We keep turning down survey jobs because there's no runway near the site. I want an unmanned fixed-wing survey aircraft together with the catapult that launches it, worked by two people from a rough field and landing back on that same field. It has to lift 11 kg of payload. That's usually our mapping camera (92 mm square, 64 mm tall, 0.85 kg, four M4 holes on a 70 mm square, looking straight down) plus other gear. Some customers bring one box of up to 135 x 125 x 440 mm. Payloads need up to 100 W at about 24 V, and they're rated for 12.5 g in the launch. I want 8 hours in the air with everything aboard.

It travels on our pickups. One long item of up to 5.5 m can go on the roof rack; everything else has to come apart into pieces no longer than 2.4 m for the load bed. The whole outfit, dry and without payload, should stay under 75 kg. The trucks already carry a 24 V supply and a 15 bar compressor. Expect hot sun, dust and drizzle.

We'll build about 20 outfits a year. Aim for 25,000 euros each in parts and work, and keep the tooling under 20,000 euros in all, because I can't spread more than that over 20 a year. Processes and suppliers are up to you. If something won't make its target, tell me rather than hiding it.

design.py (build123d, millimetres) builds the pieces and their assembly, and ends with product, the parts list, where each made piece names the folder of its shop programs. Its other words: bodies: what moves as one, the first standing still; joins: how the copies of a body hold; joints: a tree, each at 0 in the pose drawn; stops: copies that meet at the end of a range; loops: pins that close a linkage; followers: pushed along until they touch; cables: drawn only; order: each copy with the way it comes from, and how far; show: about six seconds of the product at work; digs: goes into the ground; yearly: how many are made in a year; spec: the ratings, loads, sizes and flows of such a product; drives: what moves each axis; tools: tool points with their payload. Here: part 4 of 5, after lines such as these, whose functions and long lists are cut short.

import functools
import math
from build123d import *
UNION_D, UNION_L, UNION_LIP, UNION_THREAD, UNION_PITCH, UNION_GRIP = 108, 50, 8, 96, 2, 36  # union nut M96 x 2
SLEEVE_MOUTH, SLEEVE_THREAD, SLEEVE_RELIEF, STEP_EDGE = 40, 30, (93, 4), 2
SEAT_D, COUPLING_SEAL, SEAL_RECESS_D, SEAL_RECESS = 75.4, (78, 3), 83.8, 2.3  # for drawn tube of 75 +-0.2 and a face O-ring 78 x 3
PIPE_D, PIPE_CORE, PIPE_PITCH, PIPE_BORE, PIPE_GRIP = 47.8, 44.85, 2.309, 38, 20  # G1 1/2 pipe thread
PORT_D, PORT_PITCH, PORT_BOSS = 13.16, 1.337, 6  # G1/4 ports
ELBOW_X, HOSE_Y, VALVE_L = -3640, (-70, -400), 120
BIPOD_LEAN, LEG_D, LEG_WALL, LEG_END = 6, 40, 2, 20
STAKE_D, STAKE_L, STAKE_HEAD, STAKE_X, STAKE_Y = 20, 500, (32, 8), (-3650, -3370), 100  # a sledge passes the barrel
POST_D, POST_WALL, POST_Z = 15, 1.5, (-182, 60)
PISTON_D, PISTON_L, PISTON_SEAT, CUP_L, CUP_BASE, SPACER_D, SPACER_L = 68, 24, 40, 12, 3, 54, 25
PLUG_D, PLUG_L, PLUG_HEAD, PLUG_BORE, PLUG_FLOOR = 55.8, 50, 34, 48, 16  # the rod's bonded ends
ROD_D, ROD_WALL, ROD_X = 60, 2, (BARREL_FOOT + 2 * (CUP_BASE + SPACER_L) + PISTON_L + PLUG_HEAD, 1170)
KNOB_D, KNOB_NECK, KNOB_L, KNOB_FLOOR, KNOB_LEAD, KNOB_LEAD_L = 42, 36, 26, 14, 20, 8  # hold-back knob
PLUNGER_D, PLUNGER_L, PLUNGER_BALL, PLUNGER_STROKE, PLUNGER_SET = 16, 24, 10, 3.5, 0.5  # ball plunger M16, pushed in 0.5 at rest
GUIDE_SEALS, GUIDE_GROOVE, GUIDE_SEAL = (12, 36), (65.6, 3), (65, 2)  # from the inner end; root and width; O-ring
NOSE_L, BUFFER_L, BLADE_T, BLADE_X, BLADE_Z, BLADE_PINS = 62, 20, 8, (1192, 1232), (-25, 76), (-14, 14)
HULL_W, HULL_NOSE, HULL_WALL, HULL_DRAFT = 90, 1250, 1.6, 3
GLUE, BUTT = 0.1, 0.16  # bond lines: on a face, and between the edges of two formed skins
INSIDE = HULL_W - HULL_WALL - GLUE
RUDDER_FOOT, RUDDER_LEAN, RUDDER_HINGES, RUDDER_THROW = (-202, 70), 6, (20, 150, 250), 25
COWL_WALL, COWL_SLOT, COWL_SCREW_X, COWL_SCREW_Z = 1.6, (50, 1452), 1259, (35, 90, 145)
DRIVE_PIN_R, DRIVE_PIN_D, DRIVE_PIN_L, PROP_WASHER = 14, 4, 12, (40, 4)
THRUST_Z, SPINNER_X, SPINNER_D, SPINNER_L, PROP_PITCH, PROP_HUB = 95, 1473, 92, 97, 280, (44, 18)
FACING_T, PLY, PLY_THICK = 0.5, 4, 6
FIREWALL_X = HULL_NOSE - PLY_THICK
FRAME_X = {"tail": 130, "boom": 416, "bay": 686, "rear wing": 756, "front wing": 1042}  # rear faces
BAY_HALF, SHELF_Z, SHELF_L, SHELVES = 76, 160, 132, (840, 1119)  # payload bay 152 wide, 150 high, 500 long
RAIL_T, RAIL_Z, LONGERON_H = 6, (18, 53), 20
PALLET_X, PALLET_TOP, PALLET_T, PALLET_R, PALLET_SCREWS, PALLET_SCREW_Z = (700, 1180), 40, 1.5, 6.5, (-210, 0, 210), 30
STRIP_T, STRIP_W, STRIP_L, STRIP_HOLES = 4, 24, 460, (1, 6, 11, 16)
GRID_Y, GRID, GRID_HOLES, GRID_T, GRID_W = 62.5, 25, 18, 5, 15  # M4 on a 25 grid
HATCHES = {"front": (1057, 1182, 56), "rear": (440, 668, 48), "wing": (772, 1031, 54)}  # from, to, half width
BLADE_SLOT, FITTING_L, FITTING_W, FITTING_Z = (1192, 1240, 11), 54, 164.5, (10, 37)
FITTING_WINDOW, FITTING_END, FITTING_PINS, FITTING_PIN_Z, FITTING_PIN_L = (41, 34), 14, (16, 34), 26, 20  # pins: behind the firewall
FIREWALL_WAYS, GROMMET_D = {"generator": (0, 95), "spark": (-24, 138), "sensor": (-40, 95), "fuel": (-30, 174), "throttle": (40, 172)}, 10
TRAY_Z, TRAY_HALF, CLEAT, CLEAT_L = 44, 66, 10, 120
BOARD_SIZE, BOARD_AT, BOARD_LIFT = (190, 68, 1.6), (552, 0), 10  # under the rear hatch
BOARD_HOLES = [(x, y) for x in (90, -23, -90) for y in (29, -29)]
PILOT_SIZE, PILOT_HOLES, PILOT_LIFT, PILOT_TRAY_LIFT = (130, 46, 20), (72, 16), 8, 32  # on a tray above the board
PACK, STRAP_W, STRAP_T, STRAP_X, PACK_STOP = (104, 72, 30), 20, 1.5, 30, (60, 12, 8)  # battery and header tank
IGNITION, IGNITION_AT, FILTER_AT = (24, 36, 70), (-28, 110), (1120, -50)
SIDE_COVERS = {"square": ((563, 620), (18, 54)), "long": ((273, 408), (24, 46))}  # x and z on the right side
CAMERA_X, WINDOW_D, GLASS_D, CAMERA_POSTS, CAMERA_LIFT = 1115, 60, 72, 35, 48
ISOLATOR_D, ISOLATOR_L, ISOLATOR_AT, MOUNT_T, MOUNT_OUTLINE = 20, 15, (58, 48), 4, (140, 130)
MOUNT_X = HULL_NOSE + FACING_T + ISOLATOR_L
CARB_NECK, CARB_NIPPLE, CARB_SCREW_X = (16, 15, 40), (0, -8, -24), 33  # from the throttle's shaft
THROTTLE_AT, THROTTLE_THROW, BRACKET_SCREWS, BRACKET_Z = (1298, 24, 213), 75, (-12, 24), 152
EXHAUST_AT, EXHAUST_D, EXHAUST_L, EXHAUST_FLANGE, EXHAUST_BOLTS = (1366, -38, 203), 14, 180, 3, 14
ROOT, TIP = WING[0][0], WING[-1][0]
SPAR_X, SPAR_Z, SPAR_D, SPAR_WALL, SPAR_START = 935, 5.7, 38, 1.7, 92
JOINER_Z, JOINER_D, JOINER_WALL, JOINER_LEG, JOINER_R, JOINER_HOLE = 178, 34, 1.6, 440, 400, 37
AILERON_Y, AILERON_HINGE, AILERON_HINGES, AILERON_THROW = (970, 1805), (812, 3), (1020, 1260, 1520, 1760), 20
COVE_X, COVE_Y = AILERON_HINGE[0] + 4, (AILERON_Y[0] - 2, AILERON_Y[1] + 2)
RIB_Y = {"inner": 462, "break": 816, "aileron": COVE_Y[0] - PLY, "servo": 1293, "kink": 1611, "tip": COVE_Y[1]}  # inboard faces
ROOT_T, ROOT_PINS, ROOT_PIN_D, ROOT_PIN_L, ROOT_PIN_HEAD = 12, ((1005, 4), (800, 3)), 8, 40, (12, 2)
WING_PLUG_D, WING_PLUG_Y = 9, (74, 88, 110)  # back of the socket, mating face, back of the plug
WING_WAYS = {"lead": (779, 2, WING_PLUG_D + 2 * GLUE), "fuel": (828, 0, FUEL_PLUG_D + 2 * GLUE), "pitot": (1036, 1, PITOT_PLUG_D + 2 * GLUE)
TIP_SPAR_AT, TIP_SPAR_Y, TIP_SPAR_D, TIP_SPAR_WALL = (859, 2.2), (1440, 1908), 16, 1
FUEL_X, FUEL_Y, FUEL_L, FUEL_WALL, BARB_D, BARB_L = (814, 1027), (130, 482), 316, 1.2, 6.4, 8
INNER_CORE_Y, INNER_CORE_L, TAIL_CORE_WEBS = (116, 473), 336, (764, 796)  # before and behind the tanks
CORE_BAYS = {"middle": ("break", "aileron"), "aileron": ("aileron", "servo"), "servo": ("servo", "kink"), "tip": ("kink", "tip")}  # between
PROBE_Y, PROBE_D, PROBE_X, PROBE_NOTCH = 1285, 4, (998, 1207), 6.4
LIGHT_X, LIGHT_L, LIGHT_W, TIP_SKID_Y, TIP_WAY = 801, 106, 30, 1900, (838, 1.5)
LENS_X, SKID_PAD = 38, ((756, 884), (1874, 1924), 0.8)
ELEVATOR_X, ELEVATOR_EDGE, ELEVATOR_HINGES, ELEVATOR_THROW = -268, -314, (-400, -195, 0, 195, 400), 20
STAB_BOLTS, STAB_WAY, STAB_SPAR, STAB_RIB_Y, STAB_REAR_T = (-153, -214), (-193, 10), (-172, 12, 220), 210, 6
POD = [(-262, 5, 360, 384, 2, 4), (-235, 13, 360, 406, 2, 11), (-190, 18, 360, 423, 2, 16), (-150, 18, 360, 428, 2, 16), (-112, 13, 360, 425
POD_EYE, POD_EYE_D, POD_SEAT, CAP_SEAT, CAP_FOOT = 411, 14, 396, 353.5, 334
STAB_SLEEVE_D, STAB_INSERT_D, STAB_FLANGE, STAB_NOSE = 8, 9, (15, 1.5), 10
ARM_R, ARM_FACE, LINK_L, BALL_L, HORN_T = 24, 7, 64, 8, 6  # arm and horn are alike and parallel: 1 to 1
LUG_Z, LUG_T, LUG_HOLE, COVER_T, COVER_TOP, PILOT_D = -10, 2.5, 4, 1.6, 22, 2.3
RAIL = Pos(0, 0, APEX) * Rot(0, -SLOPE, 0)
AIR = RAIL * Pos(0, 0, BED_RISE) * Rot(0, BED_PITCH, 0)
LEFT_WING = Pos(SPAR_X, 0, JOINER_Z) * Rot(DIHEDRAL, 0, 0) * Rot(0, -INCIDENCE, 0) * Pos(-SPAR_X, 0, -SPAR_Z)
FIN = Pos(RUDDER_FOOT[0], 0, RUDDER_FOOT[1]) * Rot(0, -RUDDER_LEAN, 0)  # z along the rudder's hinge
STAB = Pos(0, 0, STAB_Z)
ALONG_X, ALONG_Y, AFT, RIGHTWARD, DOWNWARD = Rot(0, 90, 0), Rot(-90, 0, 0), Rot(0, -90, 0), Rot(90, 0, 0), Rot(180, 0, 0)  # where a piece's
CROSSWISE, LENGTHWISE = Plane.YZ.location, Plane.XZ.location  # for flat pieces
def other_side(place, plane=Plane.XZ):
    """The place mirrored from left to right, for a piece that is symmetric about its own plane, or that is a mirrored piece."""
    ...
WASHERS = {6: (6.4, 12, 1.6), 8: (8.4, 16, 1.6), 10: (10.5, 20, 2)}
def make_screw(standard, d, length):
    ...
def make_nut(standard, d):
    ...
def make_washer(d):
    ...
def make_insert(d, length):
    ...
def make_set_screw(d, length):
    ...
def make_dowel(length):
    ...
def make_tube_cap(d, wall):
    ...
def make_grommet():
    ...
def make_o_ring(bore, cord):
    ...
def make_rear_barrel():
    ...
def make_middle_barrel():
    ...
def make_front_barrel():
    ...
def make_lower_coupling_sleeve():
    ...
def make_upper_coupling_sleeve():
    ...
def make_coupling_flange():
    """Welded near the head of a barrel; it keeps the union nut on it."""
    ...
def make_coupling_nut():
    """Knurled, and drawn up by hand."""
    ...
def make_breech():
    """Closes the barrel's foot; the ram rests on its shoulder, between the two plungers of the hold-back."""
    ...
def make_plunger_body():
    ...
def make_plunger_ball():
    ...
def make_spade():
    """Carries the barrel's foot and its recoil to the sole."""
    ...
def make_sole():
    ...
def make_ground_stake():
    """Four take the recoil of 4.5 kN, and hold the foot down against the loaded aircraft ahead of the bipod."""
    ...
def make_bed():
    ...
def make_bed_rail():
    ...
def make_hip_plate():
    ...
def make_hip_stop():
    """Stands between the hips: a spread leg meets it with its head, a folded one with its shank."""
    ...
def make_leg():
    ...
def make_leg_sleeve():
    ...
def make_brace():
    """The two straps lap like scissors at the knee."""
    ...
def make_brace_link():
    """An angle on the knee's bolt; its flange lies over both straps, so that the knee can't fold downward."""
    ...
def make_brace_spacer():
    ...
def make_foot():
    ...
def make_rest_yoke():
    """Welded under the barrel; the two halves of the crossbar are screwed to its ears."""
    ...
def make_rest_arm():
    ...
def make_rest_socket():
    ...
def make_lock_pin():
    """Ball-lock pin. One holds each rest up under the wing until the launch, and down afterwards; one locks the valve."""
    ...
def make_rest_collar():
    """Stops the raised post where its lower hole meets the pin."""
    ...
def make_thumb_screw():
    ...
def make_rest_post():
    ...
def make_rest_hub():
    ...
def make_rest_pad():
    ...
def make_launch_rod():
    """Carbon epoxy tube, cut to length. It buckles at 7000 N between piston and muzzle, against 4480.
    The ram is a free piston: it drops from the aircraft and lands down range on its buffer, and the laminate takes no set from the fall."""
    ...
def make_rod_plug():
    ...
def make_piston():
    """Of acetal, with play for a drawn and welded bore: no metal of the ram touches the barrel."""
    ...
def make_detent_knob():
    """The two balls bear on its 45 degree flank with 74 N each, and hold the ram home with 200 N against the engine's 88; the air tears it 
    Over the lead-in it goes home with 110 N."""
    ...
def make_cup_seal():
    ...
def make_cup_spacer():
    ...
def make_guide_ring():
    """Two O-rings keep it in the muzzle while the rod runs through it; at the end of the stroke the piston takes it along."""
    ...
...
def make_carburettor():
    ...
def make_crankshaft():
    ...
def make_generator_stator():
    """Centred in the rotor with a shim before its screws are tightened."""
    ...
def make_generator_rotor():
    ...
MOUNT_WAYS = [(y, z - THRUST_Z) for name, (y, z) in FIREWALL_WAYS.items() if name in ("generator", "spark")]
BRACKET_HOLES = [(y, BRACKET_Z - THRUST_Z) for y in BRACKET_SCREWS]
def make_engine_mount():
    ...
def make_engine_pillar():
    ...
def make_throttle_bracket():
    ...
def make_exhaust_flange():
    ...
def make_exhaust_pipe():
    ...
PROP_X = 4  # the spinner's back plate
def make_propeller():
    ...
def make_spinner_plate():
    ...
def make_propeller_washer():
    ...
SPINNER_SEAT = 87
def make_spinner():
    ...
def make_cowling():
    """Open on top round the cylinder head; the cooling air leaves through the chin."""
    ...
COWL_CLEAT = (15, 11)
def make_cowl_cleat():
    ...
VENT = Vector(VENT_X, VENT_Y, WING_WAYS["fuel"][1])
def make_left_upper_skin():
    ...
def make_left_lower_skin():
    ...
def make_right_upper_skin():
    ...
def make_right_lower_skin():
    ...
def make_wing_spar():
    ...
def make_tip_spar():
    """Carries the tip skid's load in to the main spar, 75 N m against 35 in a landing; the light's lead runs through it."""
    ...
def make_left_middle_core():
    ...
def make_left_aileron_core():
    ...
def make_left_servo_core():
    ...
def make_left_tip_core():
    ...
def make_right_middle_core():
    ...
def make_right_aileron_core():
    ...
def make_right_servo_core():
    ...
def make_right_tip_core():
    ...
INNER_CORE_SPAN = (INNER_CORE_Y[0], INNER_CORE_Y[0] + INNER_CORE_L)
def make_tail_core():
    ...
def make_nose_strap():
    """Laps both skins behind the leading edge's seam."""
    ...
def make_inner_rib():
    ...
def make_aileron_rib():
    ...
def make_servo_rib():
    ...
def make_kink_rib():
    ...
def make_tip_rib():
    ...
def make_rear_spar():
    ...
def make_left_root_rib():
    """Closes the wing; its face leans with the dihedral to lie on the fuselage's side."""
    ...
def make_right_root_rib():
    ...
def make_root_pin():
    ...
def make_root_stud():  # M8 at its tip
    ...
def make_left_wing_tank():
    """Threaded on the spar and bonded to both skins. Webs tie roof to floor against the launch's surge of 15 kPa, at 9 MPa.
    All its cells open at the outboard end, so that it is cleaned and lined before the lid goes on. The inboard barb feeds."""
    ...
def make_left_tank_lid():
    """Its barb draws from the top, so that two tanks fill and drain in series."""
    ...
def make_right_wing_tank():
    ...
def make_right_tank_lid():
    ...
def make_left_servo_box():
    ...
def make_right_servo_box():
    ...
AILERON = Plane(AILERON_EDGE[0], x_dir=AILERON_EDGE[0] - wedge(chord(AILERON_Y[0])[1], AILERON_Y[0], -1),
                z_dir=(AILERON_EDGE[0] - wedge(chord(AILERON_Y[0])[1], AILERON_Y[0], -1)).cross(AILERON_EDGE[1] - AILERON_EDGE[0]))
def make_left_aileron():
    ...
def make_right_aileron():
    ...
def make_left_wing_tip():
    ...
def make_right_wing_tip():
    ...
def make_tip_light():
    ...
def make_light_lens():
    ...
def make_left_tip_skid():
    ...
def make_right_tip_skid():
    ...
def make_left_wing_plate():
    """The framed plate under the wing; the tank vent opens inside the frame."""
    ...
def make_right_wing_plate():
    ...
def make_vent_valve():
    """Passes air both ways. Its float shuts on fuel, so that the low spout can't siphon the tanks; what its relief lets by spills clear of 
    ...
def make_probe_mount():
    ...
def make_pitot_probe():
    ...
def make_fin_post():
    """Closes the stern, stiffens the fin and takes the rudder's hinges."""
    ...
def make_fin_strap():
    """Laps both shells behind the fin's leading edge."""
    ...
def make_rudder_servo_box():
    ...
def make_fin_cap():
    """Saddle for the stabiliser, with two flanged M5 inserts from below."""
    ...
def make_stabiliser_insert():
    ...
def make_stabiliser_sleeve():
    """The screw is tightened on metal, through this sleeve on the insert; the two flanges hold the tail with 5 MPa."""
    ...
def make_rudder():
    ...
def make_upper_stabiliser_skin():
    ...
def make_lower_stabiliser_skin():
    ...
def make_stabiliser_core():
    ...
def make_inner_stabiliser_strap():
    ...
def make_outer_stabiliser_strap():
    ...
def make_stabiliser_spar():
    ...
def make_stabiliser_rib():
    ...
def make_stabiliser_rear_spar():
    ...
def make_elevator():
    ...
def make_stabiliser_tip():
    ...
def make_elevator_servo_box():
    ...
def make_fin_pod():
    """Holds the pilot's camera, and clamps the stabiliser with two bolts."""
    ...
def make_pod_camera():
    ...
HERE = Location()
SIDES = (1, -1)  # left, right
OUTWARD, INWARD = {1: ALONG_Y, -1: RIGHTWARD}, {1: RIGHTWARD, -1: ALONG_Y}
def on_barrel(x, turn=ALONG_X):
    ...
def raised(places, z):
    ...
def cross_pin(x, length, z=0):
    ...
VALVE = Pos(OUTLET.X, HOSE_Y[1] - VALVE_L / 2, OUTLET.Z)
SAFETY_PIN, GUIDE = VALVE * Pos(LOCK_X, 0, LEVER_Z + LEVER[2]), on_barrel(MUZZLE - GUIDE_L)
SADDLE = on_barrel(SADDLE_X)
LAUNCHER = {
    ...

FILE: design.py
    "Air hose": [Pos(OUTLET.X, HOSE_Y[0] - TAIL_HEX, OUTLET.Z) * RIGHTWARD], "Valve body": [VALVE], "Valve lever": [VALVE], "Air tank": [TANK],
    "Safety pin": [SAFETY_PIN], "Guide ring": [GUIDE], "Guide seal": [GUIDE * Pos(0, 0, z) for z in GUIDE_SEALS], "Tail saddle": [SADDLE],
    **{name: [TANK * port] for name, port in TANK_PORTS.items()},
}

PISTON = on_barrel(ROD_X[0] - PLUG_HEAD, AFT)
CUPS = [PISTON * Pos(0, 0, PISTON_L + k * (CUP_BASE + SPACER_L)) for k in range(3)]
RAM = {
    "Launch rod": [on_barrel(ROD_X[0])], "Rod plug": [on_barrel(ROD_X[0], AFT)], "Piston": [PISTON], "Cup seal": CUPS[:2], "Cup spacer": raised(CUPS[:2], CUP_BASE),
    "Detent knob": CUPS[2:], "Piston screw": raised(CUPS[2:], KNOB_FLOOR),
    "Rod nose": [on_barrel(ROD_X[1])], "Nose buffer": [on_barrel(ROD_X[1] + NOSE_L)], "Launch blade": [RAIL * Pos(0, BLADE_T / 2, 0) * LENGTHWISE],
    "Blade pin": [cross_pin(x, 40, z) for x, z in BLADE_HOLES],
}


def pair(place=HERE, plane=Plane.XZ):
    return [place, other_side(place, plane)]


def on_wings(place=HERE, plane=Plane.XZ):
    return pair(LEFT_WING * place, plane)


def left_and_right(name, place=HERE):
    return {f"{side} {name}": [at] for side, at in zip(("Left", "Right"), on_wings(place))}


def rib_places(name):
    return on_wings(Pos(0, RIB_Y[name] + PLY, 0) * LENGTHWISE, Plane.XY.offset(PLY / 2))


# Frame, whether it is mirrored to the right side, size of the servo, and the arms' angle as drawn
LINKAGES = {"left aileron": (LEFT_WING * AILERON_LINKAGE, False, "standard", 0), "right aileron": (LEFT_WING * AILERON_LINKAGE, True, "standard", 0),
            "rudder": (FIN * RUDDER_LINKAGE, True, "standard", 0), "throttle": (THROTTLE_LINKAGE, False, "standard", -THROTTLE_THROW / 2),
            "elevator": (STAB * ELEVATOR_LINKAGE, False, "mini", 0)}
STANDARD_SERVOS, COVERED = list(LINKAGES)[:4], ["left aileron", "right aileron", "rudder", "elevator"]


def linked(name, place=HERE, plane=Plane.XZ):
    base, on_right = LINKAGES[name][:2]
    return pair(base * place, plane)[on_right]


def case_turn(name):
    return Rot(0, 0, 90 if name == "throttle" else 0)


def case_middle(name):
    return case_turn(name) * Pos(servo_middle(LINKAGES[name][2]), 0, 0)


def arm_turn(name):
    return Rot(0, 0, LINKAGES[name][3])


def rod_start(name):
    return Pos((arm_turn(name) * Pos(0, ARM_R, ARM_FACE + BALL_L / 2)).position)


def rod_ends(name):
    return [linked(name, rod_start(name) * Pos(x, 0, 0) * Rot(0, 0, turn)) for x, turn in ((0, 0), (LINK_L, 180))]


ROD_ENDS = [place for name in LINKAGES for place in rod_ends(name)]
HINGES = [*[place for s in (0, 1) for y in AILERON_HINGES for place in [on_wings(Pos(AILERON_HINGE[0], y, AILERON_HINGE[1]) * ALONG_Y, Plane.XY)[s]]],
          *[FIN * Pos(0, 0, z) for z in RUDDER_HINGES], *[STAB * Pos(ELEVATOR_X, y, 0) * ALONG_Y for y in ELEVATOR_HINGES]]
BOARD_POSTS = [Pos(*BOARD_AT, TRAY_Z + PLY) * Pos(at) for at in BOARD_HOLES]
BOARD = Pos(*BOARD_AT, TRAY_Z + PLY + BOARD_LIFT)
TRAY_POSTS = [BOARD * Pos(x, y, BOARD_SIZE[2]) for x, y in corners(*BOARD_HOLES[0])]
PILOT_TRAY = BOARD * Pos(0, 0, BOARD_SIZE[2] + PILOT_TRAY_LIFT)
PILOT_POSTS, AUTOPILOT = [PILOT_TRAY * Pos(x, y, PLY) for x, y in corners(*PILOT_HOLES)], PILOT_TRAY * Pos(0, 0, PLY + PILOT_LIFT)
HEADER, BATTERY = (Pos(x, 0, SHELF_Z + PLY) for x in SHELVES)
HATCH_SEATS = [Pos(p) for name in HATCHES for p in hatch_screws(name)]
FACING_X = HULL_NOSE + FACING_T
ISOLATOR_SEATS = [Pos(FACING_X, y, z) * ALONG_X for y, z in ISOLATORS]
ISOLATOR_WASHERS = [Pos(FIREWALL_X, y, z) * AFT for y, z in ISOLATORS] + raised(ISOLATOR_SEATS, ISOLATOR_L + MOUNT_T)
MOUNT, HUB = Pos(MOUNT_X, 0, THRUST_Z), Pos(SPINNER_X, 0, THRUST_Z) * ALONG_X
GENERATOR = MOUNT * Pos(MOUNT_T, 0, 0) * ALONG_X
CAMERA = PALLET * Pos(WINDOW_X, 0, PALLET_T + GRID_T)
STUD_WASHERS = on_wings(Pos(ROOT_PINS[0][0], NUT_SEAT, ROOT_PINS[0][1]) * RIGHTWARD)
LIGHTS = on_wings(Pos(LIGHT_X, TIP + GLUE, 0) * ALONG_Y, Plane.XZ)
LENSES, STROBES = ([light * Pos(x, 0, LIGHT_W - 6) for light in LIGHTS] for x in (LENS_X, -LENS_X))
INNER_CORES = [place for y in INNER_CORE_Y for place in on_wings(Pos(0, y - INNER_CORE_Y[0], 0), Plane.XZ.offset(-sum(INNER_CORE_SPAN) / 2))]
INSIDE_PANEL, ROOT_COUPLINGS = Pos(0, 0, -HULL_WALL - 0.03), ("Wing", "Fuel", "Pitot")
AIRFRAME = {
    "Left shell": [HERE], "Right shell": [HERE], "Left root plate": [HERE], "Right root plate": [HERE], "Wing joiner": [Pos(SPAR_X, 0, JOINER_Z)],
    **{f"{name.capitalize()} frame": [Pos(x, 0, 0) * CROSSWISE] for name, x in FRAME_X.items()},
    "Firewall": [Pos(FIREWALL_X, 0, 0) * CROSSWISE], "Firewall facing": [Pos(HULL_NOSE, 0, 0) * CROSSWISE],
    "Pallet rail": [Pos(RAIL_START, s * (INSIDE - RAIL_T / 2), sum(RAIL_Z) / 2) for s in SIDES],
    "Longeron": [Pos(RAIL_START, s * (INSIDE - RAIL_T / 2), SHELF_Z - LONGERON_H / 2) for s in SIDES], "Shelf": [Pos(x, 0, SHELF_Z) for x in SHELVES],

    "Launch fitting": [Pos(FIREWALL_X, 0, FITTING_Z[1]) * Rot(0, 0, 90)], "Fitting screw": [Pos(FACING_X, y, z) * ALONG_X for y, z in FITTING_HOLES],
    "Fitting pin": [Pos(FIREWALL_X - x, s * (INSIDE - FITTING_PIN_L - GLUE), FITTING_PIN_Z) * OUTWARD[s] for s in SIDES for x in FITTING_PINS],
    **{name: [HERE] for name in ("Front hatch rim", "Rear hatch rim", "Wing hatch rim", "Rear hatch", "Wing hatch")}, "Fairing": [FAIRING_BUILD.inverse()],
    "Hatch insert": raised(HATCH_SEATS, -2), "Hatch screw": HATCH_SEATS, "Side screw": [seat for name in SIDE_COVERS for seat in side_screws(name)],
    **{name: [HERE] for name in ("Keel strap", "Deck strap", "Fin strap", "Keel shoe", "Tail skid", "Square cover", "Long cover", "Square cover frame", "Long cover frame")},
    "Breather": BREATHER_SEATS, "Breather nut": [seat * INSIDE_PANEL * DOWNWARD for seat in BREATHER_SEATS],
    # Payload
    "Payload pallet": [PALLET], "Pallet screw": [Pos(PALLET.position.X + x, s * (INSIDE + PALLET_T), PALLET_SCREW_Z) * OUTWARD[s] for s in SIDES for x in PALLET_SCREWS],
    "Payload rail": [PALLET * Pos(0, s * GRID_Y, PALLET_T) for s in SIDES], "Wear strip": [PALLET * Pos(0, s * GRID_Y, -STRIP_T) * DOWNWARD for s in SIDES],
    "Strip screw": [PALLET * Pos(x, y, 0.1 - STRIP_T) * DOWNWARD for x, y in STRIP_SCREWS],
    "Window gasket": [CAMERA * Pos(0, 0, -GRID_T)], "Window glass": [CAMERA * Pos(0, 0, -GLASS_T)], "Camera mount": [CAMERA],
    "Mount screw": [CAMERA * Pos(x, y, MOUNT_PLATE_T) for x, y in CAMERA_SCREWS], "Survey camera": [CAMERA * Pos(0, 0, CAMERA_LIFT)],
    "Camera screw": [CAMERA * Pos(x, y, CAMERA_LIFT - 5) * DOWNWARD for x, y in corners(CAMERA_POSTS, CAMERA_POSTS)],
    # Avionics, supply and fuel
    "Tray cleat": [Pos(x + s * CLEAT / 2, -CLEAT_L / 2, TRAY_Z - CLEAT / 2) * Rot(0, 0, 90) for s, x in zip(SIDES, TRAY_X)], "Avionics tray": [Pos(0, 0, TRAY_Z)],
    "Board spacer": BOARD_POSTS, "Power board": [BOARD], "Board screw": raised(BOARD_POSTS[2:4], BOARD_LIFT + BOARD_SIZE[2]),
    "Tray spacer": TRAY_POSTS, "Autopilot tray": [PILOT_TRAY], "Tray screw": raised(TRAY_POSTS, PILOT_TRAY_LIFT + PLY),
    "Spacer screw": [post * Pos(0, 0, -PLY) * DOWNWARD for post in BOARD_POSTS], "Autopilot isolator": PILOT_POSTS, "Autopilot": [AUTOPILOT],
    "Autopilot nut": [post * Pos(0, 0, -PLY) * DOWNWARD for post in PILOT_POSTS] + raised(PILOT_POSTS, PILOT_LIFT + 2),
    "Battery": [BATTERY], "Header tank": [HEADER], "Header lid": [HEADER], "Strap": [Pos(x + s * STRAP_X, 0, SHELF_Z) for x in SHELVES for s in SIDES],
    "Pack stop": [Pos(x + s * (PACK[0] + PACK_STOP[1] + 1) / 2, -PACK_STOP[0] / 2, SHELF_Z + PLY + PACK_STOP[2] / 2) * Rot(0, 0, 90) for x in SHELVES for s in SIDES],
    "Fuel filter": [Pos(*FILTER_AT, SHELF_Z + PLY)], "Ignition module": [Pos(FIREWALL_X, *IGNITION_AT)],
    "Ground jack": [panel("jack")], "Jack nut": [panel("jack") * INSIDE_PANEL * DOWNWARD],
    "Ignition switch": [panel("switch") * INSIDE_PANEL], "Master switch": [panel("master") * INSIDE_PANEL], "Switch nut": [panel("switch"), panel("master")],
    "Fuel filler": [FILLER * INSIDE_PANEL], "Filler nut": [FILLER],
    "Whip antenna": [WHIP], "Whip nut": [WHIP * Pos(0, 0, -WHIP_PAD) * DOWNWARD], "GPS antenna": [GPS],
    "Stub antenna": [STUB], "Stub nut": [STUB * INSIDE_PANEL * DOWNWARD],
    # Engine bay
    "Engine isolator": ISOLATOR_SEATS, "Isolator washer": ISOLATOR_WASHERS, "Isolator nut": raised(ISOLATOR_WASHERS, WASHERS[6][2]),
    "Grommet": [Pos(FACING_X, *at) * ALONG_X for at in FIREWALL_WAYS.values()] + [MOUNT * Pos(0, *at) * AFT for at in MOUNT_WAYS],
    "Engine mount": [MOUNT * CROSSWISE], "Engine pillar": [MOUNT * Pos(MOUNT_T, y, z) * ALONG_X for y, z in PILLARS],
    "Pillar screw": [MOUNT * Pos(0, y, z) * AFT for y, z in PILLARS], "Engine": [ENGINE], "Crankshaft": [ENGINE * ALONG_X],
    "Carburettor": [CARB], "Carburettor screw": [CARB * Pos(CARB_SCREW_X, 0, CARB_NECK[0] / 2 + 5)], "Throttle lever": [linked("throttle", Pos(LINK_L, 0, 0) * arm_turn("throttle"))],
    "Generator stator": [GENERATOR], "Generator rotor": [GENERATOR], "Rotor screw": [GENERATOR * Pos(ROTOR_FLAT + 6, 0, ROTOR_SCREW_Z) * ALONG_X],
    "Generator screw": [MOUNT * Pos(0, y, z) * AFT for y, z in GENERATOR_SCREWS],
    "Throttle bracket": [HERE], "Bracket screw": [MOUNT * Pos(MOUNT_T + 5, y, z) * ALONG_X for y, z in BRACKET_HOLES],
    "Exhaust flange": [EXHAUST], "Exhaust pipe": [EXHAUST],
    "Exhaust screw": [EXHAUST * Pos(s * EXHAUST_BOLTS, 0, EXHAUST_FLANGE) for s in SIDES],
    "Spinner plate": [HUB], "Propeller": raised([HUB], PROP_X), "Propeller washer": raised([HUB], PROP_X + PROP_HUB[1]),
    "Propeller nut": raised([HUB], PROP_X + PROP_HUB[1] + PROP_WASHER[1]), "Spinner": [HUB], "Spinner screw": raised([HUB], SPINNER_SEAT),
    "Cowl cleat": pair(Pos(FACING_X, INSIDE, COWL_SCREW_Z[1]), Plane.XZ.offset(COWL_CLEAT[1] / 2)), "Cowling": [HERE],
    "Cowl screw": [Pos(COWL_SCREW_X, s * (HULL_W + 0.02), z) * OUTWARD[s] for s in SIDES for z in COWL_SCREW_Z],
    # Wings
    **{name: places for piece in ("upper skin", "lower skin", "root rib", "servo box", "wing tip", "tip skid", "wing plate", *[f"{bay} core" for bay in CORE_BAYS])
       for name, places in left_and_right(piece).items()},
    **left_and_right("aileron", AILERON.location),
    **{f"{side} {piece}": [on_wings(Pos(0, y - FUEL_Y[0], 0))[k] for y in FUEL_Y] for k, side in enumerate(("Left", "Right")) for piece in ("wing tank", "tank lid")},
    "Tail core": INNER_CORES, "Nose strap": INNER_CORES, "Tip spar": on_wings(Pos(TIP_SPAR_AT[0], TIP_SPAR_Y[0], TIP_SPAR_AT[1]) * ALONG_Y),
    "Wing spar": on_wings(Pos(SPAR_X, SPAR_START, SPAR_Z) * ALONG_Y), "Inner rib": rib_places("inner") + rib_places("break"),
    **{f"{name.capitalize()} rib": rib_places(name) for name in ("aileron", "servo", "kink", "tip")},
    "Rear spar": on_wings(Pos(COVE_X, 0, 0) * CROSSWISE, Plane.XY.offset(PLY_THICK / 2)),
    **{name: on_wings(Pos(x, ROOT + ROOT_T, z) * RIGHTWARD) for name, (x, z) in zip(("Root stud", "Root pin"), ROOT_PINS)},
    "Root washer": STUD_WASHERS, "Root nut": raised(STUD_WASHERS, WASHERS[8][2]), "Vent valve": on_wings(Pos(VENT)),
    **{f"{name} {half}": on_wings(Pos(x, WING_PLUG_Y[1], z) * ALONG_Y) for name, (x, z, _) in zip(ROOT_COUPLINGS, WING_WAYS.values()) for half in ("socket", "plug")},
    "Probe mount": on_wings(Pos(0, PROBE_Y, 0) * LENGTHWISE, Plane.XY), "Pitot probe": on_wings(Pos(PROBE_X[0], PROBE_Y, 0) * ALONG_X),
    "Left tip light": LIGHTS[:1], "Right tip light": LIGHTS[1:], "Left light lens": LENSES[:1], "Right light lens": LENSES[1:],
    "Left strobe lens": STROBES[:1], "Right strobe lens": STROBES[1:], "Aileron horn": on_wings(AILERON_LINKAGE * HORN, Plane.XY),
    # Tail
    "Fin post": [HERE], "Rudder servo box": [HERE], "Fin cap": [HERE], "Rudder": [FIN], "Fin pod": [HERE], "Pod camera": [Pos(POD[-1][0] - 20, 0, POD_EYE) * ALONG_X],
    **{name: [STAB] for name in ("Upper stabiliser skin", "Lower stabiliser skin", "Stabiliser core", "Stabiliser rear spar", "Elevator servo box", "Elevator")},
    "Stabiliser spar": [STAB * Pos(STAB_SPAR[0], -STAB_SPAR[2], 0) * ALONG_Y], "Stabiliser tip": pair(STAB, Plane.XY),
    "Stabiliser rib": pair(STAB * Pos(0, STAB_RIB_Y + PLY, 0) * LENGTHWISE, Plane.XY.offset(PLY / 2)), "Elevator horn": [STAB * ELEVATOR_LINKAGE * HORN],
    "Inner stabiliser strap": pair(STAB, Plane.XY), "Outer stabiliser strap": pair(STAB, Plane.XY),
    "Stabiliser insert": [Pos(x, 0, CAP_FOOT) * DOWNWARD for x in STAB_BOLTS], "Stabiliser sleeve": [Pos(x, 0, POD_SEAT) for x in STAB_BOLTS],
    "Stabiliser screw": [Pos(x, 0, POD_SEAT + STAB_FLANGE[1]) for x in STAB_BOLTS],
    # Controls
    "Hinge fork": HINGES, "Hinge tongue": HINGES,
    "Servo": [linked(name, case_turn(name)) for name in STANDARD_SERVOS], "Servo arm": [linked(name, arm_turn(name), Plane.YZ) for name in STANDARD_SERVOS],
    "Elevator servo": [linked("elevator")], "Elevator servo arm": [linked("elevator")],
    "Servo cover": [linked(name, case_middle(name), Plane.YZ) for name in COVERED[:3]], "Elevator servo cover": [linked("elevator", case_middle("elevator"))],
    "Servo screw": [linked(name, case_middle(name) * Pos(x, y, LUG_Z + LUG_T)) for name in LINKAGES for x, y in lug_holes(LINKAGES[name][2])],
    "Cover screw": [linked(name, case_middle(name) * hole) for name in COVERED for hole in cover_holes(LINKAGES[name][2])],
    "Rod end": ROD_ENDS, "Link ball": raised(ROD_ENDS, -BALL_L / 2), "Link screw": raised(ROD_ENDS, BALL_L / 2),
    "Horn insert": [rod_ends(name)[1] * Pos(0, 0, -BALL_L / 2) for name in COVERED],
    "Rod nut": [end * Pos(18, 0, 0) * ALONG_X for end in ROD_ENDS], "Push rod": [linked(name, rod_start(name) * Pos(10, 0, 0) * AFT) for name in LINKAGES],
}
PLACES = {**LAUNCHER, **RAM, **{name: [AIR * place for place in places] for name, places in AIRFRAME.items()}}


def copies(name, piece):
    return [place * piece for place in PLACES[name]]


if __name__ == "__main__":
    assembly = Compound(children=[
        *copies("Rear barrel", make_rear_barrel()),  # Rear barrel
        *copies("Middle barrel", make_middle_barrel()),  # Middle barrel
        *copies("Front barrel", make_front_barrel()),  # Front barrel
        *copies("Lower coupling sleeve", make_lower_coupling_sleeve()),  # Lower coupling sleeve
        *copies("Upper coupling sleeve", make_upper_coupling_sleeve()),  # Upper coupling sleeve
        *copies("Coupling flange", make_coupling_flange()),  # Coupling flange
        *copies("Coupling seal", make_o_ring(*COUPLING_SEAL)),  # Coupling seal
        *copies("Coupling nut", make_coupling_nut()),  # Coupling nut
        *copies("Breech", make_breech()),  # Breech
        *copies("Plunger body", make_plunger_body()),  # Plunger body
        *copies("Plunger ball", make_plunger_ball()),  # Plunger ball
        *copies("Spade", make_spade()),  # Spade
        *copies("Sole", make_sole()),  # Sole
        *copies("Ground stake", make_ground_stake()),  # Ground stake
        *copies("Bed", make_bed()),  # Bed
        *copies("Bed rail", make_bed_rail()),  # Bed rail
        *copies("Hip plate", make_hip_plate()),  # Hip plate
        *copies("Hip stop", make_hip_stop()),  # Hip stop
        *copies("Leg", make_leg()),  # Leg
        *copies("Leg cap", make_tube_cap(LEG_D, LEG_WALL)),  # Leg cap
        *copies("Leg sleeve", make_leg_sleeve()),  # Leg sleeve
        *copies("Brace", make_brace()),  # Brace
        *copies("Brace link", make_brace_link()),  # Brace link
        *copies("Brace spacer", make_brace_spacer()),  # Brace spacer
        *copies("Friction washer", make_washer(10)),  # Friction washer
        *copies("Foot", make_foot()),  # Foot
        *copies("Hip bolt", make_screw("ISO4017", 10, 70)),  # Hip bolt
        *copies("Hip washer", make_washer(10)),  # Hip washer
        *copies("Hip nut", make_nut("ISO10511", 10)),  # Hip nut
        *copies("Foot bolt", make_screw("ISO4017", 10, 60)),  # Foot bolt
        *copies("Foot washer", make_washer(10)),  # Foot washer
        *copies("Foot nut", make_nut("ISO10511", 10)),  # Foot nut
        *copies("Brace bolt", make_screw("ISO4017", 10, 70)),  # Brace bolt
        *copies("Brace washer", make_washer(10)),  # Brace washer
        *copies("Brace nut", make_nut("ISO10511", 10)),  # Brace nut
        *copies("Knee bolt", make_screw("ISO4017", 10, 30)),  # Knee bolt
        *copies("Knee washer", make_washer(10)),  # Knee washer
        *copies("Knee nut", make_nut("ISO10511", 10)),  # Knee nut
        *copies("Rest yoke", make_rest_yoke()),  # Rest yoke
        *copies("Rest arm", make_rest_arm()),  # Rest arm
        *copies("Arm screw", make_screw("ISO4762", 5, 20)),  # Arm screw
        *copies("Rest socket", make_rest_socket()),  # Rest socket
        *copies("Rest pin", make_lock_pin()),  # Rest pin
        *copies("Rest collar", make_rest_collar()),  # Rest collar
        *copies("Thumb screw", make_thumb_screw()),  # Thumb screw
        *copies("Rest post", make_rest_post()),  # Rest post
        *copies("Post cap", make_tube_cap(POST_D, POST_WALL)),  # Post cap
        *copies("Rest hub", make_rest_hub()),  # Rest hub
        *copies("Rest pad", make_rest_pad()),  # Rest pad
        *copies("Elbow", make_elbow()),  # Elbow
        *copies("Hose tail", make_hose_tail()),  # Hose tail
        *copies("Air hose", make_air_hose()),  # Air hose
        *copies("Valve body", make_valve_body()),  # Valve body
        *copies("Valve lever", make_valve_lever()),  # Valve lever
        *copies("Air tank", make_air_tank()),  # Air tank
        *copies("Pressure gauge", make_pressure_gauge()),  # Pressure gauge
        *copies("Relief valve", make_relief_valve()),  # Relief valve
        *copies("Filling valve", make_filling_valve()),  # Filling valve
        *copies("Launch rod", make_launch_rod()),  # Launch rod
        *copies("Rod plug", make_rod_plug()),  # Rod plug
        *copies("Piston", make_piston()),  # Piston
        *copies("Cup seal", make_cup_seal()),  # Cup seal
        *copies("Cup spacer", make_cup_spacer()),  # Cup spacer
        *copies("Detent knob", make_detent_knob()),  # Detent knob
        *copies("Piston screw", make_screw("ISO4762", 10, 90)),  # Piston screw
        *copies("Guide ring", make_guide_ring()),  # Guide ring
        *copies("Tail saddle", make_tail_saddle()),  # Tail saddle
        *copies("Rod nose", make_rod_nose()),  # Rod nose
        *copies("Launch blade", make_launch_blade()),  # Launch blade
        *copies("Nose buffer", make_nose_buffer()),  # Nose buffer
        *copies("Blade pin", make_dowel(40)),  # Blade pin
        *copies("Left shell", make_left_shell()),  # Left shell
        *copies("Right shell", make_right_shell()),  # Right shell
        *copies("Left root plate", make_left_root_plate()),  # Left root plate
        *copies("Right root plate", make_right_root_plate()),  # Right root plate
        *copies("Wing joiner", make_wing_joiner()),  # Wing joiner
        *copies("Tail frame", make_tail_frame()),  # Tail frame
        *copies("Boom frame", make_boom_frame()),  # Boom frame
        *copies("Bay frame", make_bay_frame()),  # Bay frame
        *copies("Rear wing frame", make_rear_wing_frame()),  # Rear wing frame
        *copies("Front wing frame", make_front_wing_frame()),  # Front wing frame
        *copies("Firewall", make_firewall()),  # Firewall
        *copies("Firewall facing", make_firewall_facing()),  # Firewall facing
        *copies("Pallet rail", make_pallet_rail()),  # Pallet rail
        *copies("Longeron", make_longeron()),  # Longeron
        *copies("Shelf", make_shelf()),  # Shelf
        *copies("Launch fitting", make_launch_fitting()),  # Launch fitting
        *copies("Fitting screw", make_screw("ISO4762", 6, 20)),  # Fitting screw
        *copies("Fitting pin", make_dowel(FITTING_PIN_L)),  # Fitting pin
        *copies("Front hatch rim", make_front_hatch_rim()),  # Front hatch rim
        *copies("Rear hatch rim", make_rear_hatch_rim()),  # Rear hatch rim
        *copies("Fairing", make_fairing()),  # Fairing
        *copies("Rear hatch", make_rear_hatch()),  # Rear hatch
        *copies("Hatch insert", make_insert(3, 5)),  # Hatch insert
        *copies("Hatch screw", make_screw("ISO7380", 3, 8)),  # Hatch screw
        *copies("Tail skid", make_tail_skid()),  # Tail skid
        *copies("Payload pallet", make_payload_pallet()),  # Payload pallet
        *copies("Pallet screw", make_screw("ISO7380", 4, 8)),  # Pallet screw
        *copies("Payload rail", make_payload_rail()),  # Payload rail
        *copies("Wear strip", make_wear_strip()),  # Wear strip
        *copies("Strip screw", make_screw("ISO10642", 4, 10)),  # Strip screw
        *copies("Window gasket", make_window_gasket()),  # Window gasket
        *copies("Window glass", make_window_glass()),  # Window glass
        *copies("Camera mount", make_camera_mount()),  # Camera mount
        *copies("Mount screw", make_screw("ISO4762", 4, 8)),  # Mount screw
        *copies("Survey camera", make_survey_camera()),  # Survey camera
        *copies("Camera screw", make_screw("ISO4762", 4, 12)),  # Camera screw
        *copies("Tray cleat", make_tray_cleat()),  # Tray cleat
        *copies("Avionics tray", make_avionics_tray()),  # Avionics tray
        *copies("Board spacer", make_board_spacer()),  # Board spacer
        *copies("Power board", make_power_board()),  # Power board
        *copies("Board screw", make_screw("ISO7380", 3, 6)),  # Board screw
        *copies("Spacer screw", make_screw("ISO7380", 3, 8)),  # Spacer screw
        *copies("Autopilot isolator", make_autopilot_isolator()),  # Autopilot isolator
        *copies("Autopilot", make_autopilot()),  # Autopilot
        *copies("Autopilot nut", make_nut("ISO10511", 3)),  # Autopilot nut
        *copies("Battery", make_battery()),  # Battery
        *copies("Header tank", make_header_tank()),  # Header tank
        *copies("Strap", make_strap()),  # Strap
        *copies("Pack stop", make_pack_stop()),  # Pack stop
        *copies("Fuel filter", make_fuel_filter()),  # Fuel filter
        *copies("Ignition module", make_ignition_module()),  # Ignition module
        *copies("Ground jack", make_ground_jack()),  # Ground jack
        *copies("Jack nut", make_nut("ISO4035", 8)),  # Jack nut
        *copies("Ignition switch", make_toggle_switch()),  # Ignition switch
        *copies("Master switch", make_toggle_switch()),  # Master switch
        *copies("Switch nut", make_nut("ISO4035", 6)),  # Switch nut
        *copies("Fuel filler", make_fuel_filler()),  # Fuel filler
        *copies("Filler nut", make_nut("ISO4035", 10)),  # Filler nut
        *copies("Whip antenna", make_whip_antenna()),  # Whip antenna
        *copies("Whip nut", make_nut("ISO4035", 10)),  # Whip nut
        *copies("GPS antenna", make_gps_antenna()),  # GPS antenna
        *copies("Stub antenna", make_stub_antenna()),  # Stub antenna
        *copies("Stub nut", make_nut("ISO4035", 6)),  # Stub nut
        *copies("Engine isolator", make_engine_isolator()),  # Engine isolator
        *copies("Isolator washer", make_washer(6)),  # Isolator washer
        *copies("Isolator nut", make_nut("ISO10511", 6)),  # Isolator nut
        *copies("Grommet", make_grommet()),  # Grommet
        *copies("Engine mount", make_engine_mount()),  # Engine mount
        *copies("Engine pillar", make_engine_pillar()),  # Engine pillar
        *copies("Pillar screw", make_screw("ISO4762", 6, 75)),  # Pillar screw
        *copies("Engine", make_engine()),  # Engine
        *copies("Crankshaft", make_crankshaft()),  # Crankshaft
        *copies("Carburettor", make_carburettor()),  # Carburettor

        *copies("Carburettor screw", make_set_screw(4, 5)),  # Carburettor screw
        *copies("Throttle lever", make_throttle_lever()),  # Throttle lever
        *copies("Generator stator", make_generator_stator()),  # Generator stator
        *copies("Generator rotor", make_generator_rotor()),  # Generator rotor
        *copies("Rotor screw", make_set_screw(4, 6)),  # Rotor screw
        *copies("Generator screw", make_screw("ISO4762", 4, 12)),  # Generator screw
        *copies("Throttle bracket", make_throttle_bracket()),  # Throttle bracket
        *copies("Bracket screw", make_screw("ISO4762", 4, 10)),  # Bracket screw
        *copies("Exhaust flange", make_exhaust_flange()),  # Exhaust flange
        *copies("Exhaust pipe", make_exhaust_pipe()),  # Exhaust pipe
        *copies("Exhaust screw", make_screw("ISO4762", 4, 12)),  # Exhaust screw
        *copies("Spinner plate", make_spinner_plate()),  # Spinner plate
        *copies("Propeller", make_propeller()),  # Propeller
        *copies("Propeller washer", make_propeller_washer()),  # Propeller washer
        *copies("Propeller nut", make_nut("ISO10511", 10)),  # Propeller nut
        *copies("Spinner", make_spinner()),  # Spinner
        *copies("Spinner screw", make_screw("ISO4762", 5, 60)),  # Spinner screw
        *copies("Cowl cleat", make_cowl_cleat()),  # Cowl cleat
        *copies("Cowling", make_cowling()),  # Cowling
        *copies("Cowl screw", make_screw("TAPPING", 2.9, 9.5)),  # Cowl screw
        *copies("Left upper skin", make_left_upper_skin()),  # Left upper skin
        *copies("Right upper skin", make_right_upper_skin()),  # Right upper skin
        *copies("Left lower skin", make_left_lower_skin()),  # Left lower skin
        *copies("Right lower skin", make_right_lower_skin()),  # Right lower skin
        *copies("Left root rib", make_left_root_rib()),  # Left root rib
        *copies("Right root rib", make_right_root_rib()),  # Right root rib
        *copies("Left servo box", make_left_servo_box()),  # Left servo box
        *copies("Right servo box", make_right_servo_box()),  # Right servo box
        *copies("Left wing tip", make_left_wing_tip()),  # Left wing tip
        *copies("Right wing tip", make_right_wing_tip()),  # Right wing tip
        *copies("Left tip skid", make_left_tip_skid()),  # Left tip skid
        *copies("Right tip skid", make_right_tip_skid()),  # Right tip skid
        *copies("Left wing plate", make_left_wing_plate()),  # Left wing plate
        *copies("Right wing plate", make_right_wing_plate()),  # Right wing plate
        *copies("Left aileron", make_left_aileron()),  # Left aileron
        *copies("Right aileron", make_right_aileron()),  # Right aileron
        *copies("Left wing tank", make_left_wing_tank()),  # Left wing tank
        *copies("Right wing tank", make_right_wing_tank()),  # Right wing tank
        *copies("Wing spar", make_wing_spar()),  # Wing spar
        *copies("Inner rib", make_inner_rib()),  # Inner rib
        *copies("Aileron rib", make_aileron_rib()),  # Aileron rib
        *copies("Servo rib", make_servo_rib()),  # Servo rib
        *copies("Kink rib", make_kink_rib()),  # Kink rib
        *copies("Tip rib", make_tip_rib()),  # Tip rib
        *copies("Rear spar", make_rear_spar()),  # Rear spar
        *copies("Root stud", make_root_stud()),  # Root stud
        *copies("Root pin", make_root_pin()),  # Root pin
        *copies("Root washer", make_washer(8)),  # Root washer
        *copies("Root nut", make_nut("ISO10511", 8)),  # Root nut
        *copies("Vent valve", make_vent_valve()),  # Vent valve
        *copies("Wing socket", make_wing_socket()),  # Wing socket
        *copies("Wing plug", make_wing_plug()),  # Wing plug
        *copies("Probe mount", make_probe_mount()),  # Probe mount
        *copies("Pitot probe", make_pitot_probe()),  # Pitot probe
        *copies("Left tip light", make_tip_light()),  # Left tip light
        *copies("Right tip light", make_tip_light()),  # Right tip light
        *copies("Left light lens", make_light_lens()),  # Left light lens
        *copies("Right light lens", make_light_lens()),  # Right light lens
        *copies("Aileron horn", make_aileron_horn()),  # Aileron horn
        *copies("Fin post", make_fin_post()),  # Fin post
        *copies("Rudder servo box", make_rudder_servo_box()),  # Rudder servo box
        *copies("Fin cap", make_fin_cap()),  # Fin cap
        *copies("Rudder", make_rudder()),  # Rudder
        *copies("Fin pod", make_fin_pod()),  # Fin pod
        *copies("Pod camera", make_pod_camera()),  # Pod camera
        *copies("Upper stabiliser skin", make_upper_stabiliser_skin()),  # Upper stabiliser skin
        *copies("Lower stabiliser skin", make_lower_stabiliser_skin()),  # Lower stabiliser skin
        *copies("Stabiliser core", make_stabiliser_core()),  # Stabiliser core
        *copies("Stabiliser rear spar", make_stabiliser_rear_spar()),  # Stabiliser rear spar
        *copies("Elevator servo box", make_elevator_servo_box()),  # Elevator servo box
        *copies("Elevator", make_elevator()),  # Elevator
        *copies("Stabiliser spar", make_stabiliser_spar()),  # Stabiliser spar
        *copies("Stabiliser tip", make_stabiliser_tip()),  # Stabiliser tip
        *copies("Stabiliser rib", make_stabiliser_rib()),  # Stabiliser rib
        *copies("Elevator horn", make_elevator_horn()),  # Elevator horn
        *copies("Stabiliser insert", make_stabiliser_insert()),  # Stabiliser insert
        *copies("Stabiliser screw", make_screw("ISO4762", 5, 60)),  # Stabiliser screw
        *copies("Hinge fork", make_hinge_fork()),  # Hinge fork
        *copies("Hinge tongue", make_hinge_tongue()),  # Hinge tongue
        *copies("Servo", make_servo("standard")),  # Servo
        *copies("Servo arm", make_servo_arm()),  # Servo arm
        *copies("Elevator servo", make_servo("mini")),  # Elevator servo
        *copies("Elevator servo arm", make_servo_arm()),  # Elevator servo arm
        *copies("Servo cover", make_servo_cover()),  # Servo cover
        *copies("Elevator servo cover", make_elevator_servo_cover()),  # Elevator servo cover
        *copies("Servo screw", make_screw("TAPPING", 2.9, 9.5)),  # Servo screw
        *copies("Cover screw", make_screw("TAPPING", 2.9, 9.5)),  # Cover screw
        *copies("Rod end", make_rod_end()),  # Rod end
        *copies("Link ball", make_link_ball()),  # Link ball
        *copies("Link screw", make_screw("ISO4762", 3, 12)),  # Link screw
        *copies("Horn insert", make_insert(3, 5)),  # Horn insert
        *copies("Rod nut", make_nut("ISO4032", 3)),  # Rod nut
        *copies("Push rod", make_push_rod()),  # Push rod
        *copies("Safety pin", make_lock_pin()),  # Safety pin
        *copies("Guide seal", make_o_ring(*GUIDE_SEAL)),  # Guide seal
        *copies("Keel strap", make_keel_strap()),  # Keel strap
        *copies("Deck strap", make_deck_strap()),  # Deck strap
        *copies("Fin strap", make_fin_strap()),  # Fin strap
        *copies("Keel shoe", make_keel_shoe()),  # Keel shoe
        *copies("Square cover", make_square_cover()),  # Square cover
        *copies("Long cover", make_long_cover()),  # Long cover
        *copies("Square cover frame", make_square_cover_frame()),  # Square cover frame
        *copies("Long cover frame", make_long_cover_frame()),  # Long cover frame
        *copies("Side screw", make_screw("TAPPING", 2.9, 9.5)),  # Side screw
        *copies("Breather", make_breather()),  # Breather
        *copies("Breather nut", make_nut("ISO4035", 6)),  # Breather nut
        *copies("Wing hatch rim", make_wing_hatch_rim()),  # Wing hatch rim
        *copies("Wing hatch", make_wing_hatch()),  # Wing hatch
        *copies("Tray spacer", make_tray_spacer()),  # Tray spacer
        *copies("Autopilot tray", make_autopilot_tray()),  # Autopilot tray
        *copies("Tray screw", make_screw("ISO7380", 3, 10)),  # Tray screw
        *copies("Header lid", make_header_lid()),  # Header lid
        *copies("Left tank lid", make_left_tank_lid()),  # Left tank lid
        *copies("Right tank lid", make_right_tank_lid()),  # Right tank lid
        *copies("Left middle core", make_left_middle_core()),  # Left middle core
        *copies("Right middle core", make_right_middle_core()),  # Right middle core
        *copies("Left aileron core", make_left_aileron_core()),  # Left aileron core
        *copies("Right aileron core", make_right_aileron_core()),  # Right aileron core
        *copies("Left servo core", make_left_servo_core()),  # Left servo core
        *copies("Right servo core", make_right_servo_core()),  # Right servo core
        *copies("Left tip core", make_left_tip_core()),  # Left tip core
        *copies("Right tip core", make_right_tip_core()),  # Right tip core
        *copies("Tail core", make_tail_core()),  # Tail core
        *copies("Nose strap", make_nose_strap()),  # Nose strap
        *copies("Tip spar", make_tip_spar()),  # Tip spar
        *copies("Fuel socket", make_fuel_socket()),  # Fuel socket
        *copies("Fuel plug", make_fuel_plug()),  # Fuel plug
        *copies("Pitot socket", make_pitot_socket()),  # Pitot socket
        *copies("Pitot plug", make_pitot_plug()),  # Pitot plug
        *copies("Left strobe lens", make_light_lens()),  # Left strobe lens
        *copies("Right strobe lens", make_light_lens()),  # Right strobe lens
        *copies("Inner stabiliser strap", make_inner_stabiliser_strap()),  # Inner stabiliser strap
        *copies("Outer stabiliser strap", make_outer_stabiliser_strap()),  # Outer stabiliser strap
        *copies("Stabiliser sleeve", make_stabiliser_sleeve()),  # Stabiliser sleeve
    ])


# ================================================================ Pieces

def made(material, finish, *names, **more):
    return {name: {"folder": name.lower().replace(" ", "_"), "material": material, "finish": finish, **more} for name in names}


def standard(size, *names):
    return {name: {"bought": size} for name in names}


def unit(what, material, finish, grams, *threads):
    return {"bought": what, "material": material, "finish": finish, "grams": grams, **({"threads": list(threads)} if threads else {})}


PITCH = {3: 0.5, 4: 0.7, 5: 0.8, 6: 1, 8: 1.25, 10: 1.5, 16: 2, UNION_THREAD: UNION_PITCH, PIPE_D: PIPE_PITCH, PORT_D: PORT_PITCH}


def male(d, start, end):
    return {"male": True, "d": d, "pitch": PITCH[d], "from": list(Vector(start)), "to": list(Vector(end))}


def female(d, start, end):
    return {**male(d, start, end), "male": False}


def handed(*names):
    return [f"{side} {name}" for name in names for side in ("Left", "Right")]


ALLOY, SHEET_ALLOY, STEEL, STAINLESS = "aluminium 6061-T6", "aluminium 5052-H32", "mild steel S235", "stainless steel 304"
BLACK, GREY, ORANGE, NYLON, MOULDED = "black paint", "#b9c0c6 paint", "#f2481c paint", "white plastic", "black plastic"
ENGINE_UNIT = "four-stroke petrol engine 50 cm3 2.1 kW at 7500 rpm, with spark plug and Hall sensor"
CARB_UNIT = "diaphragm carburettor 16 mm with air filter"
GENERATOR_UNIT = "brushless three-phase generator with shunt regulator, 28 V 150 W from 3500 to 7500 rpm"
VALVE_UNIT = "full-bore ball valve G1 1/2 PN16 with PTFE seats, downstream vent and lockable lever"
SERVO_UNIT, MINI_UNIT = "digital servo 40 x 20, 7.4 V 2 A 2 N m 0.2 s, with arm", "brushless digital servo 35 x 15, 7.4 V 2 A 2 N m 0.2 s, with arm"
PLUNGER_UNIT = "sealed ball plunger M16 x 24, ball 10, stroke 3.5, 65 to 125 N"
ARM_THREAD = female(3, (0, ARM_R, ARM_FACE), (0, ARM_R, ARM_FACE - 4))
PORT_THREAD = male(PORT_D, (0, 0, 0), (0, 0, -10))
EXHAUST_PORT = ENGINE.inverse() * EXHAUST

PIECES = {
    **made(ALLOY, BLACK, "Rear barrel", "Middle barrel", "Front barrel", "Coupling flange", "Breech", "Spade", "Sole", "Bed", "Bed rail",
           "Hip plate", "Hip stop", "Leg", "Leg sleeve", "Brace", "Brace link", "Rest yoke", "Rest collar"),
    **made(ALLOY, BLACK, "Lower coupling sleeve", "Upper coupling sleeve", threads=[male(UNION_THREAD, (0, 0, 0), (0, 0, SLEEVE_THREAD))]),
    **made(ALLOY, "black anodised", "Coupling nut", threads=[female(UNION_THREAD, (0, 0, UNION_L), (0, 0, UNION_L - UNION_GRIP))]),
    **made(SHEET_ALLOY, "aluminium", "Foot"), **made(SHEET_ALLOY, GREY, "Payload pallet"), **made("structural steel S355", "zinc steel", "Rest arm", "Rest socket"),
    **made(ALLOY, "black anodised", "Rod nose", "Rod plug"), **made("stainless steel 420", "stainless steel", "Detent knob"),
    **made(ALLOY, "aluminium", "Rest post", "Stabiliser sleeve", "Pallet rail", "Payload rail", "Launch fitting", "Engine mount", "Engine pillar", "Stabiliser spar"),
    **made("aluminium 7075-T6", "aluminium", "Wing spar", "Tip spar"),
    **made(STAINLESS, "stainless steel", "Launch blade", "Firewall facing", "Exhaust flange", "Exhaust pipe", "Pitot probe", "Root pin", "Root stud"),
    **made("alloy steel 42CrMo4", "blackened steel", "Wing joiner"),
    **made("acetal (POM)", NYLON, "Cup spacer", "Brace spacer"), **made("acetal (POM)", MOULDED, "Piston", "Guide ring", "Tail saddle", "Wear strip"),
    **made("foam", "black foam", "Rest pad"), **made("rubber EPDM", "black rubber", "Window gasket"),
    **made("PPSU", GREY, "Left shell", "Right shell", "Upper stabiliser skin", "Lower stabiliser skin"), **made("PPSU", ORANGE, *handed("upper skin", "lower skin")),
    **made("plywood", "birch", *[f"{name.capitalize()} frame" for name in FRAME_X], "Firewall", "Shelf", "Avionics tray", "Autopilot tray", "Inner rib", "Aileron rib", "Servo rib",
           "Kink rib", "Tip rib", "Rear spar", "Stabiliser rib"),
    **made("spruce", "spruce", "Longeron", "Tray cleat", "Pack stop", "Stabiliser rear spar"),
    **made("cedar", ORANGE, *handed("aileron")), **made("cedar", GREY, "Elevator"),
    **made("PA12", NYLON, *handed("root plate", "wing tank", "servo box"), "Front hatch rim", "Rear hatch rim", "Header tank", "Probe mount", "Fin post", "Rudder servo box",
           "Stabiliser core", "Elevator servo box", "Cowl cleat", "Keel shoe", "Wing hatch rim", "Header lid", *handed("tank lid", *[f"{bay} core" for bay in CORE_BAYS]), "Tail core",
           "Nose strap", "Keel strap", "Deck strap", "Fin strap", "Inner stabiliser strap", "Outer stabiliser strap", "Square cover frame", "Long cover frame"),
    **made("PA12", BLACK, "Rest hub", "Tail skid", *handed("tip skid"), "Camera mount", "Throttle bracket", "Aileron horn", "Elevator horn"),
    **made("PA12", GREY, "Fairing", "Rear hatch", *handed("root rib", "wing plate"), "Fin cap", "Stabiliser tip", "Servo cover", "Elevator servo cover"),
    **made("PA12", "#3c3f45 paint", "Wing hatch"), **made("PA12", "#858c94 paint", "Square cover", "Long cover"),
    **made("PA12", ORANGE, "Cowling", *handed("wing tip"), "Rudder", "Fin pod"),
    **made("FR4", "green", "Power board"),

    **standard("ISO4762 M3x12", "Link screw"), **standard("ISO4762 M4x8", "Mount screw"), **standard("ISO4762 M4x10", "Bracket screw"),
    **standard("ISO4762 M4x12", "Camera screw", "Generator screw", "Exhaust screw"), **standard("ISO4762 M5x20", "Arm screw"),
    **standard("ISO4762 M5x60", "Spinner screw", "Stabiliser screw"), **standard("ISO4762 M6x20", "Fitting screw"),
    **standard("ISO4762 M6x75", "Pillar screw"), **standard("ISO4762 M10x90", "Piston screw"), **standard("ISO10642 M4x10", "Strip screw"),
    **standard("ISO7380 M3x10", "Tray screw"),
    **standard("ISO7380 M3x6", "Board screw"), **standard("ISO7380 M3x8", "Hatch screw", "Spacer screw"), **standard("ISO7380 M4x8", "Pallet screw"),
    **standard("TAPPING 2.9x9.5", "Cowl screw", "Servo screw", "Cover screw", "Side screw"), **standard("ROD M3x44", "Push rod"), **standard("ISO4026 M4x5", "Carburettor screw"),
    **standard("ISO4026 M4x6", "Rotor screw"), **standard("ISO4017 M10x30", "Knee bolt"), **standard("ISO4017 M10x60", "Foot bolt"), **standard("ISO4017 M10x70", "Hip bolt", "Brace bolt"),
    **standard("ISO7089 M6", "Isolator washer"), **standard("ISO7089 M8", "Root washer"),
    **standard("ISO7089 M10", "Hip washer", "Foot washer", "Brace washer", "Knee washer"), **standard("NYLON M10", "Friction washer"),
    **standard("ISO10511 M3", "Autopilot nut"), **standard("ISO10511 M6", "Isolator nut"), **standard("ISO10511 M8", "Root nut"),
    **standard("ISO10511 M10", "Hip nut", "Foot nut", "Brace nut", "Knee nut", "Propeller nut"),
    **standard("ISO4032 M3", "Rod nut"), **standard("ISO4035 M6", "Switch nut", "Stub nut", "Breather nut"), **standard("ISO4035 M8", "Jack nut"),
    **standard("ISO4035 M10", "Filler nut", "Whip nut"), **standard("INSERT M3x5", "Hatch insert", "Horn insert"),
    **standard("ISO2338 8x20", "Fitting pin"), **standard("ISO2338 8x40", "Blade pin"),
    **standard("ORING 65x2", "Guide seal"), **standard("ORING 78x3", "Coupling seal"),

    "Thumb screw": unit("star knob M6 x 16", "PA6", MOULDED, 14, male(6, (0, 0, 0), (0, 0, -16))),
    **{name: unit("ball-lock pin 5 x 20 with ring", STAINLESS, "stainless steel", 12) for name in ("Rest pin", "Safety pin")},
    "Ground stake": unit(f"ground stake {STAKE_D} x {STAKE_L} with forged head", "steel C45", "zinc steel", 60),  # 1220 g with what is in the ground
    "Leg cap": {**unit("finned tube plug for 40 x 2", "LDPE", MOULDED, 4), "flexible": True},
    "Post cap": {**unit("finned tube plug for 15 x 1.5", "LDPE", MOULDED, 1), "flexible": True},
    "Grommet": unit("cable bush for a 10 mm hole", "rubber NBR", "black rubber", 1),
    "Cup seal": unit("piston cup seal for a 69 mm bore", "rubber NBR", "black rubber", 20),
    "Launch rod": unit(f"roll-wrapped carbon epoxy tube 60 x 56, {ROD_X[1] - ROD_X[0]} long", "carbon fibre", MOULDED, 2600),
    "Nose buffer": unit("rubber buffer 60 x 20", "rubber NBR", "black rubber", 65),
    "Plunger body": unit(PLUNGER_UNIT, STAINLESS, "stainless steel", 24, male(PLUNGER_D, (0, 0, 0), (0, 0, PLUNGER_L))),
    "Plunger ball": unit(PLUNGER_UNIT, "stainless steel 420", "stainless steel", 4),
    "Air tank": unit("portable air tank 28 l, 14 bar", STEEL, BLACK, 13200, male(PIPE_D, TANK_OUTLET, TANK_OUTLET + (0, PIPE_GRIP, 0)),
                     *[female(PORT_D, port.position, (port * Pos(0, 0, -14)).position) for port in TANK_PORTS.values()]),
    "Pressure gauge": unit("pressure gauge 0-16 bar, G1/4 at the back", STAINLESS, "chrome", 90, PORT_THREAD),
    "Relief valve": unit("safety relief valve 13.5 bar G1/4 with lifting knob", "brass C360", BLACK, 60, PORT_THREAD),
    "Filling valve": unit("filling check valve G1/4 with hose barb", "brass C360", "brass", 60, PORT_THREAD),
    "Valve body": unit(VALVE_UNIT, "brass CW617N", "nickel", 1100, *[female(PIPE_D, (0, s * VALVE_L / 2, 0), (0, s * (VALVE_L / 2 - PIPE_GRIP - 3), 0)) for s in SIDES]),
    "Valve lever": unit(VALVE_UNIT, STAINLESS, "#c0281e paint", 450),
    "Air hose": unit("air hose 42 x 56, 20 bar", "rubber NBR", "#b52a22 rubber", 420),
    "Hose tail": unit("swivel hose tail G1 1/2 with crimp ferrule", STEEL, "zinc steel", 380, male(PIPE_D, (0, 0, 0), (0, 0, -PIPE_GRIP))),
    "Elbow": unit("street elbow G1 1/2 PN25", "ductile iron", "zinc steel", 620, male(PIPE_D, (ELBOW_REACH, 0, 0), (ELBOW_REACH + PIPE_GRIP, 0, 0)),
                  female(PIPE_D, (0, HOSE_Y[0], 0), (0, HOSE_Y[0] + PIPE_GRIP + 3, 0))),

    "Engine": unit(ENGINE_UNIT, "aluminium A380", BLACK, 2700, *[female(6, (0, y, z), (12, y, z)) for y, z in PILLARS],
                   female(4, *[(ENGINE.inverse() * CARB * Pos(CARB_SCREW_X, 0, CARB_NECK[0] / 2 + z)).position for z in (0, 4)]),
                   *[female(4, *[(EXHAUST_PORT * Pos(s * EXHAUST_BOLTS, 0, z)).position for z in (0, -12)]) for s in SIDES]),
    "Crankshaft": unit(ENGINE_UNIT, "alloy steel 42CrMo4", "steel", 380, male(10, (0, 0, CRANK_NOSE + 15), (0, 0, CRANK_TIP)), female(5, (0, 0, CRANK_TIP), (0, 0, CRANK_TIP - 20))),
    "Carburettor": unit(CARB_UNIT, "aluminium A380", "aluminium", 110), "Throttle lever": unit(CARB_UNIT, "brass C360", "brass", 10, ARM_THREAD),
    "Generator stator": unit(GENERATOR_UNIT, "copper", "copper", 240, *[female(4, (x, y, 0), (x, y, 9)) for x, y in GENERATOR_SCREWS]),
    "Generator rotor": unit(GENERATOR_UNIT, STEEL, "steel", 190, female(4, (12, 0, ROTOR_SCREW_Z), (6, 0, ROTOR_SCREW_Z))),
    "Engine isolator": unit("rubber isolator 20 x 15 with two M6 studs", STEEL, "black rubber", 18, male(6, (0, 0, 0), (0, 0, -18)), male(6, (0, 0, ISOLATOR_L), (0, 0, ISOLATOR_L + 18))),
    "Propeller": unit("wooden propeller 18.5 x 11 inch", "beech", "beech", 110), "Propeller washer": unit("propeller clamp washer 40 x 10.2 x 4", ALLOY, "aluminium", 13),
    "Spinner": unit("aluminium spinner 92 mm with back plate", ALLOY, "chrome", 75), "Spinner plate": unit("aluminium spinner 92 mm with back plate", ALLOY, "aluminium", 60),
    "Ignition module": unit("CDI ignition module 7.4 V 0.8 A", ALLOY, "aluminium", 130),
    "Fuel filter": unit("in-line fuel filter with clip, for 4 mm hose", "PA6", "clear", 10),
    "Fuel filler": unit("self-sealing fuel filler valve M10 with elbow nipple", ALLOY, "aluminium", 8, male(10, (0, 0, 0), (0, 0, 9))),
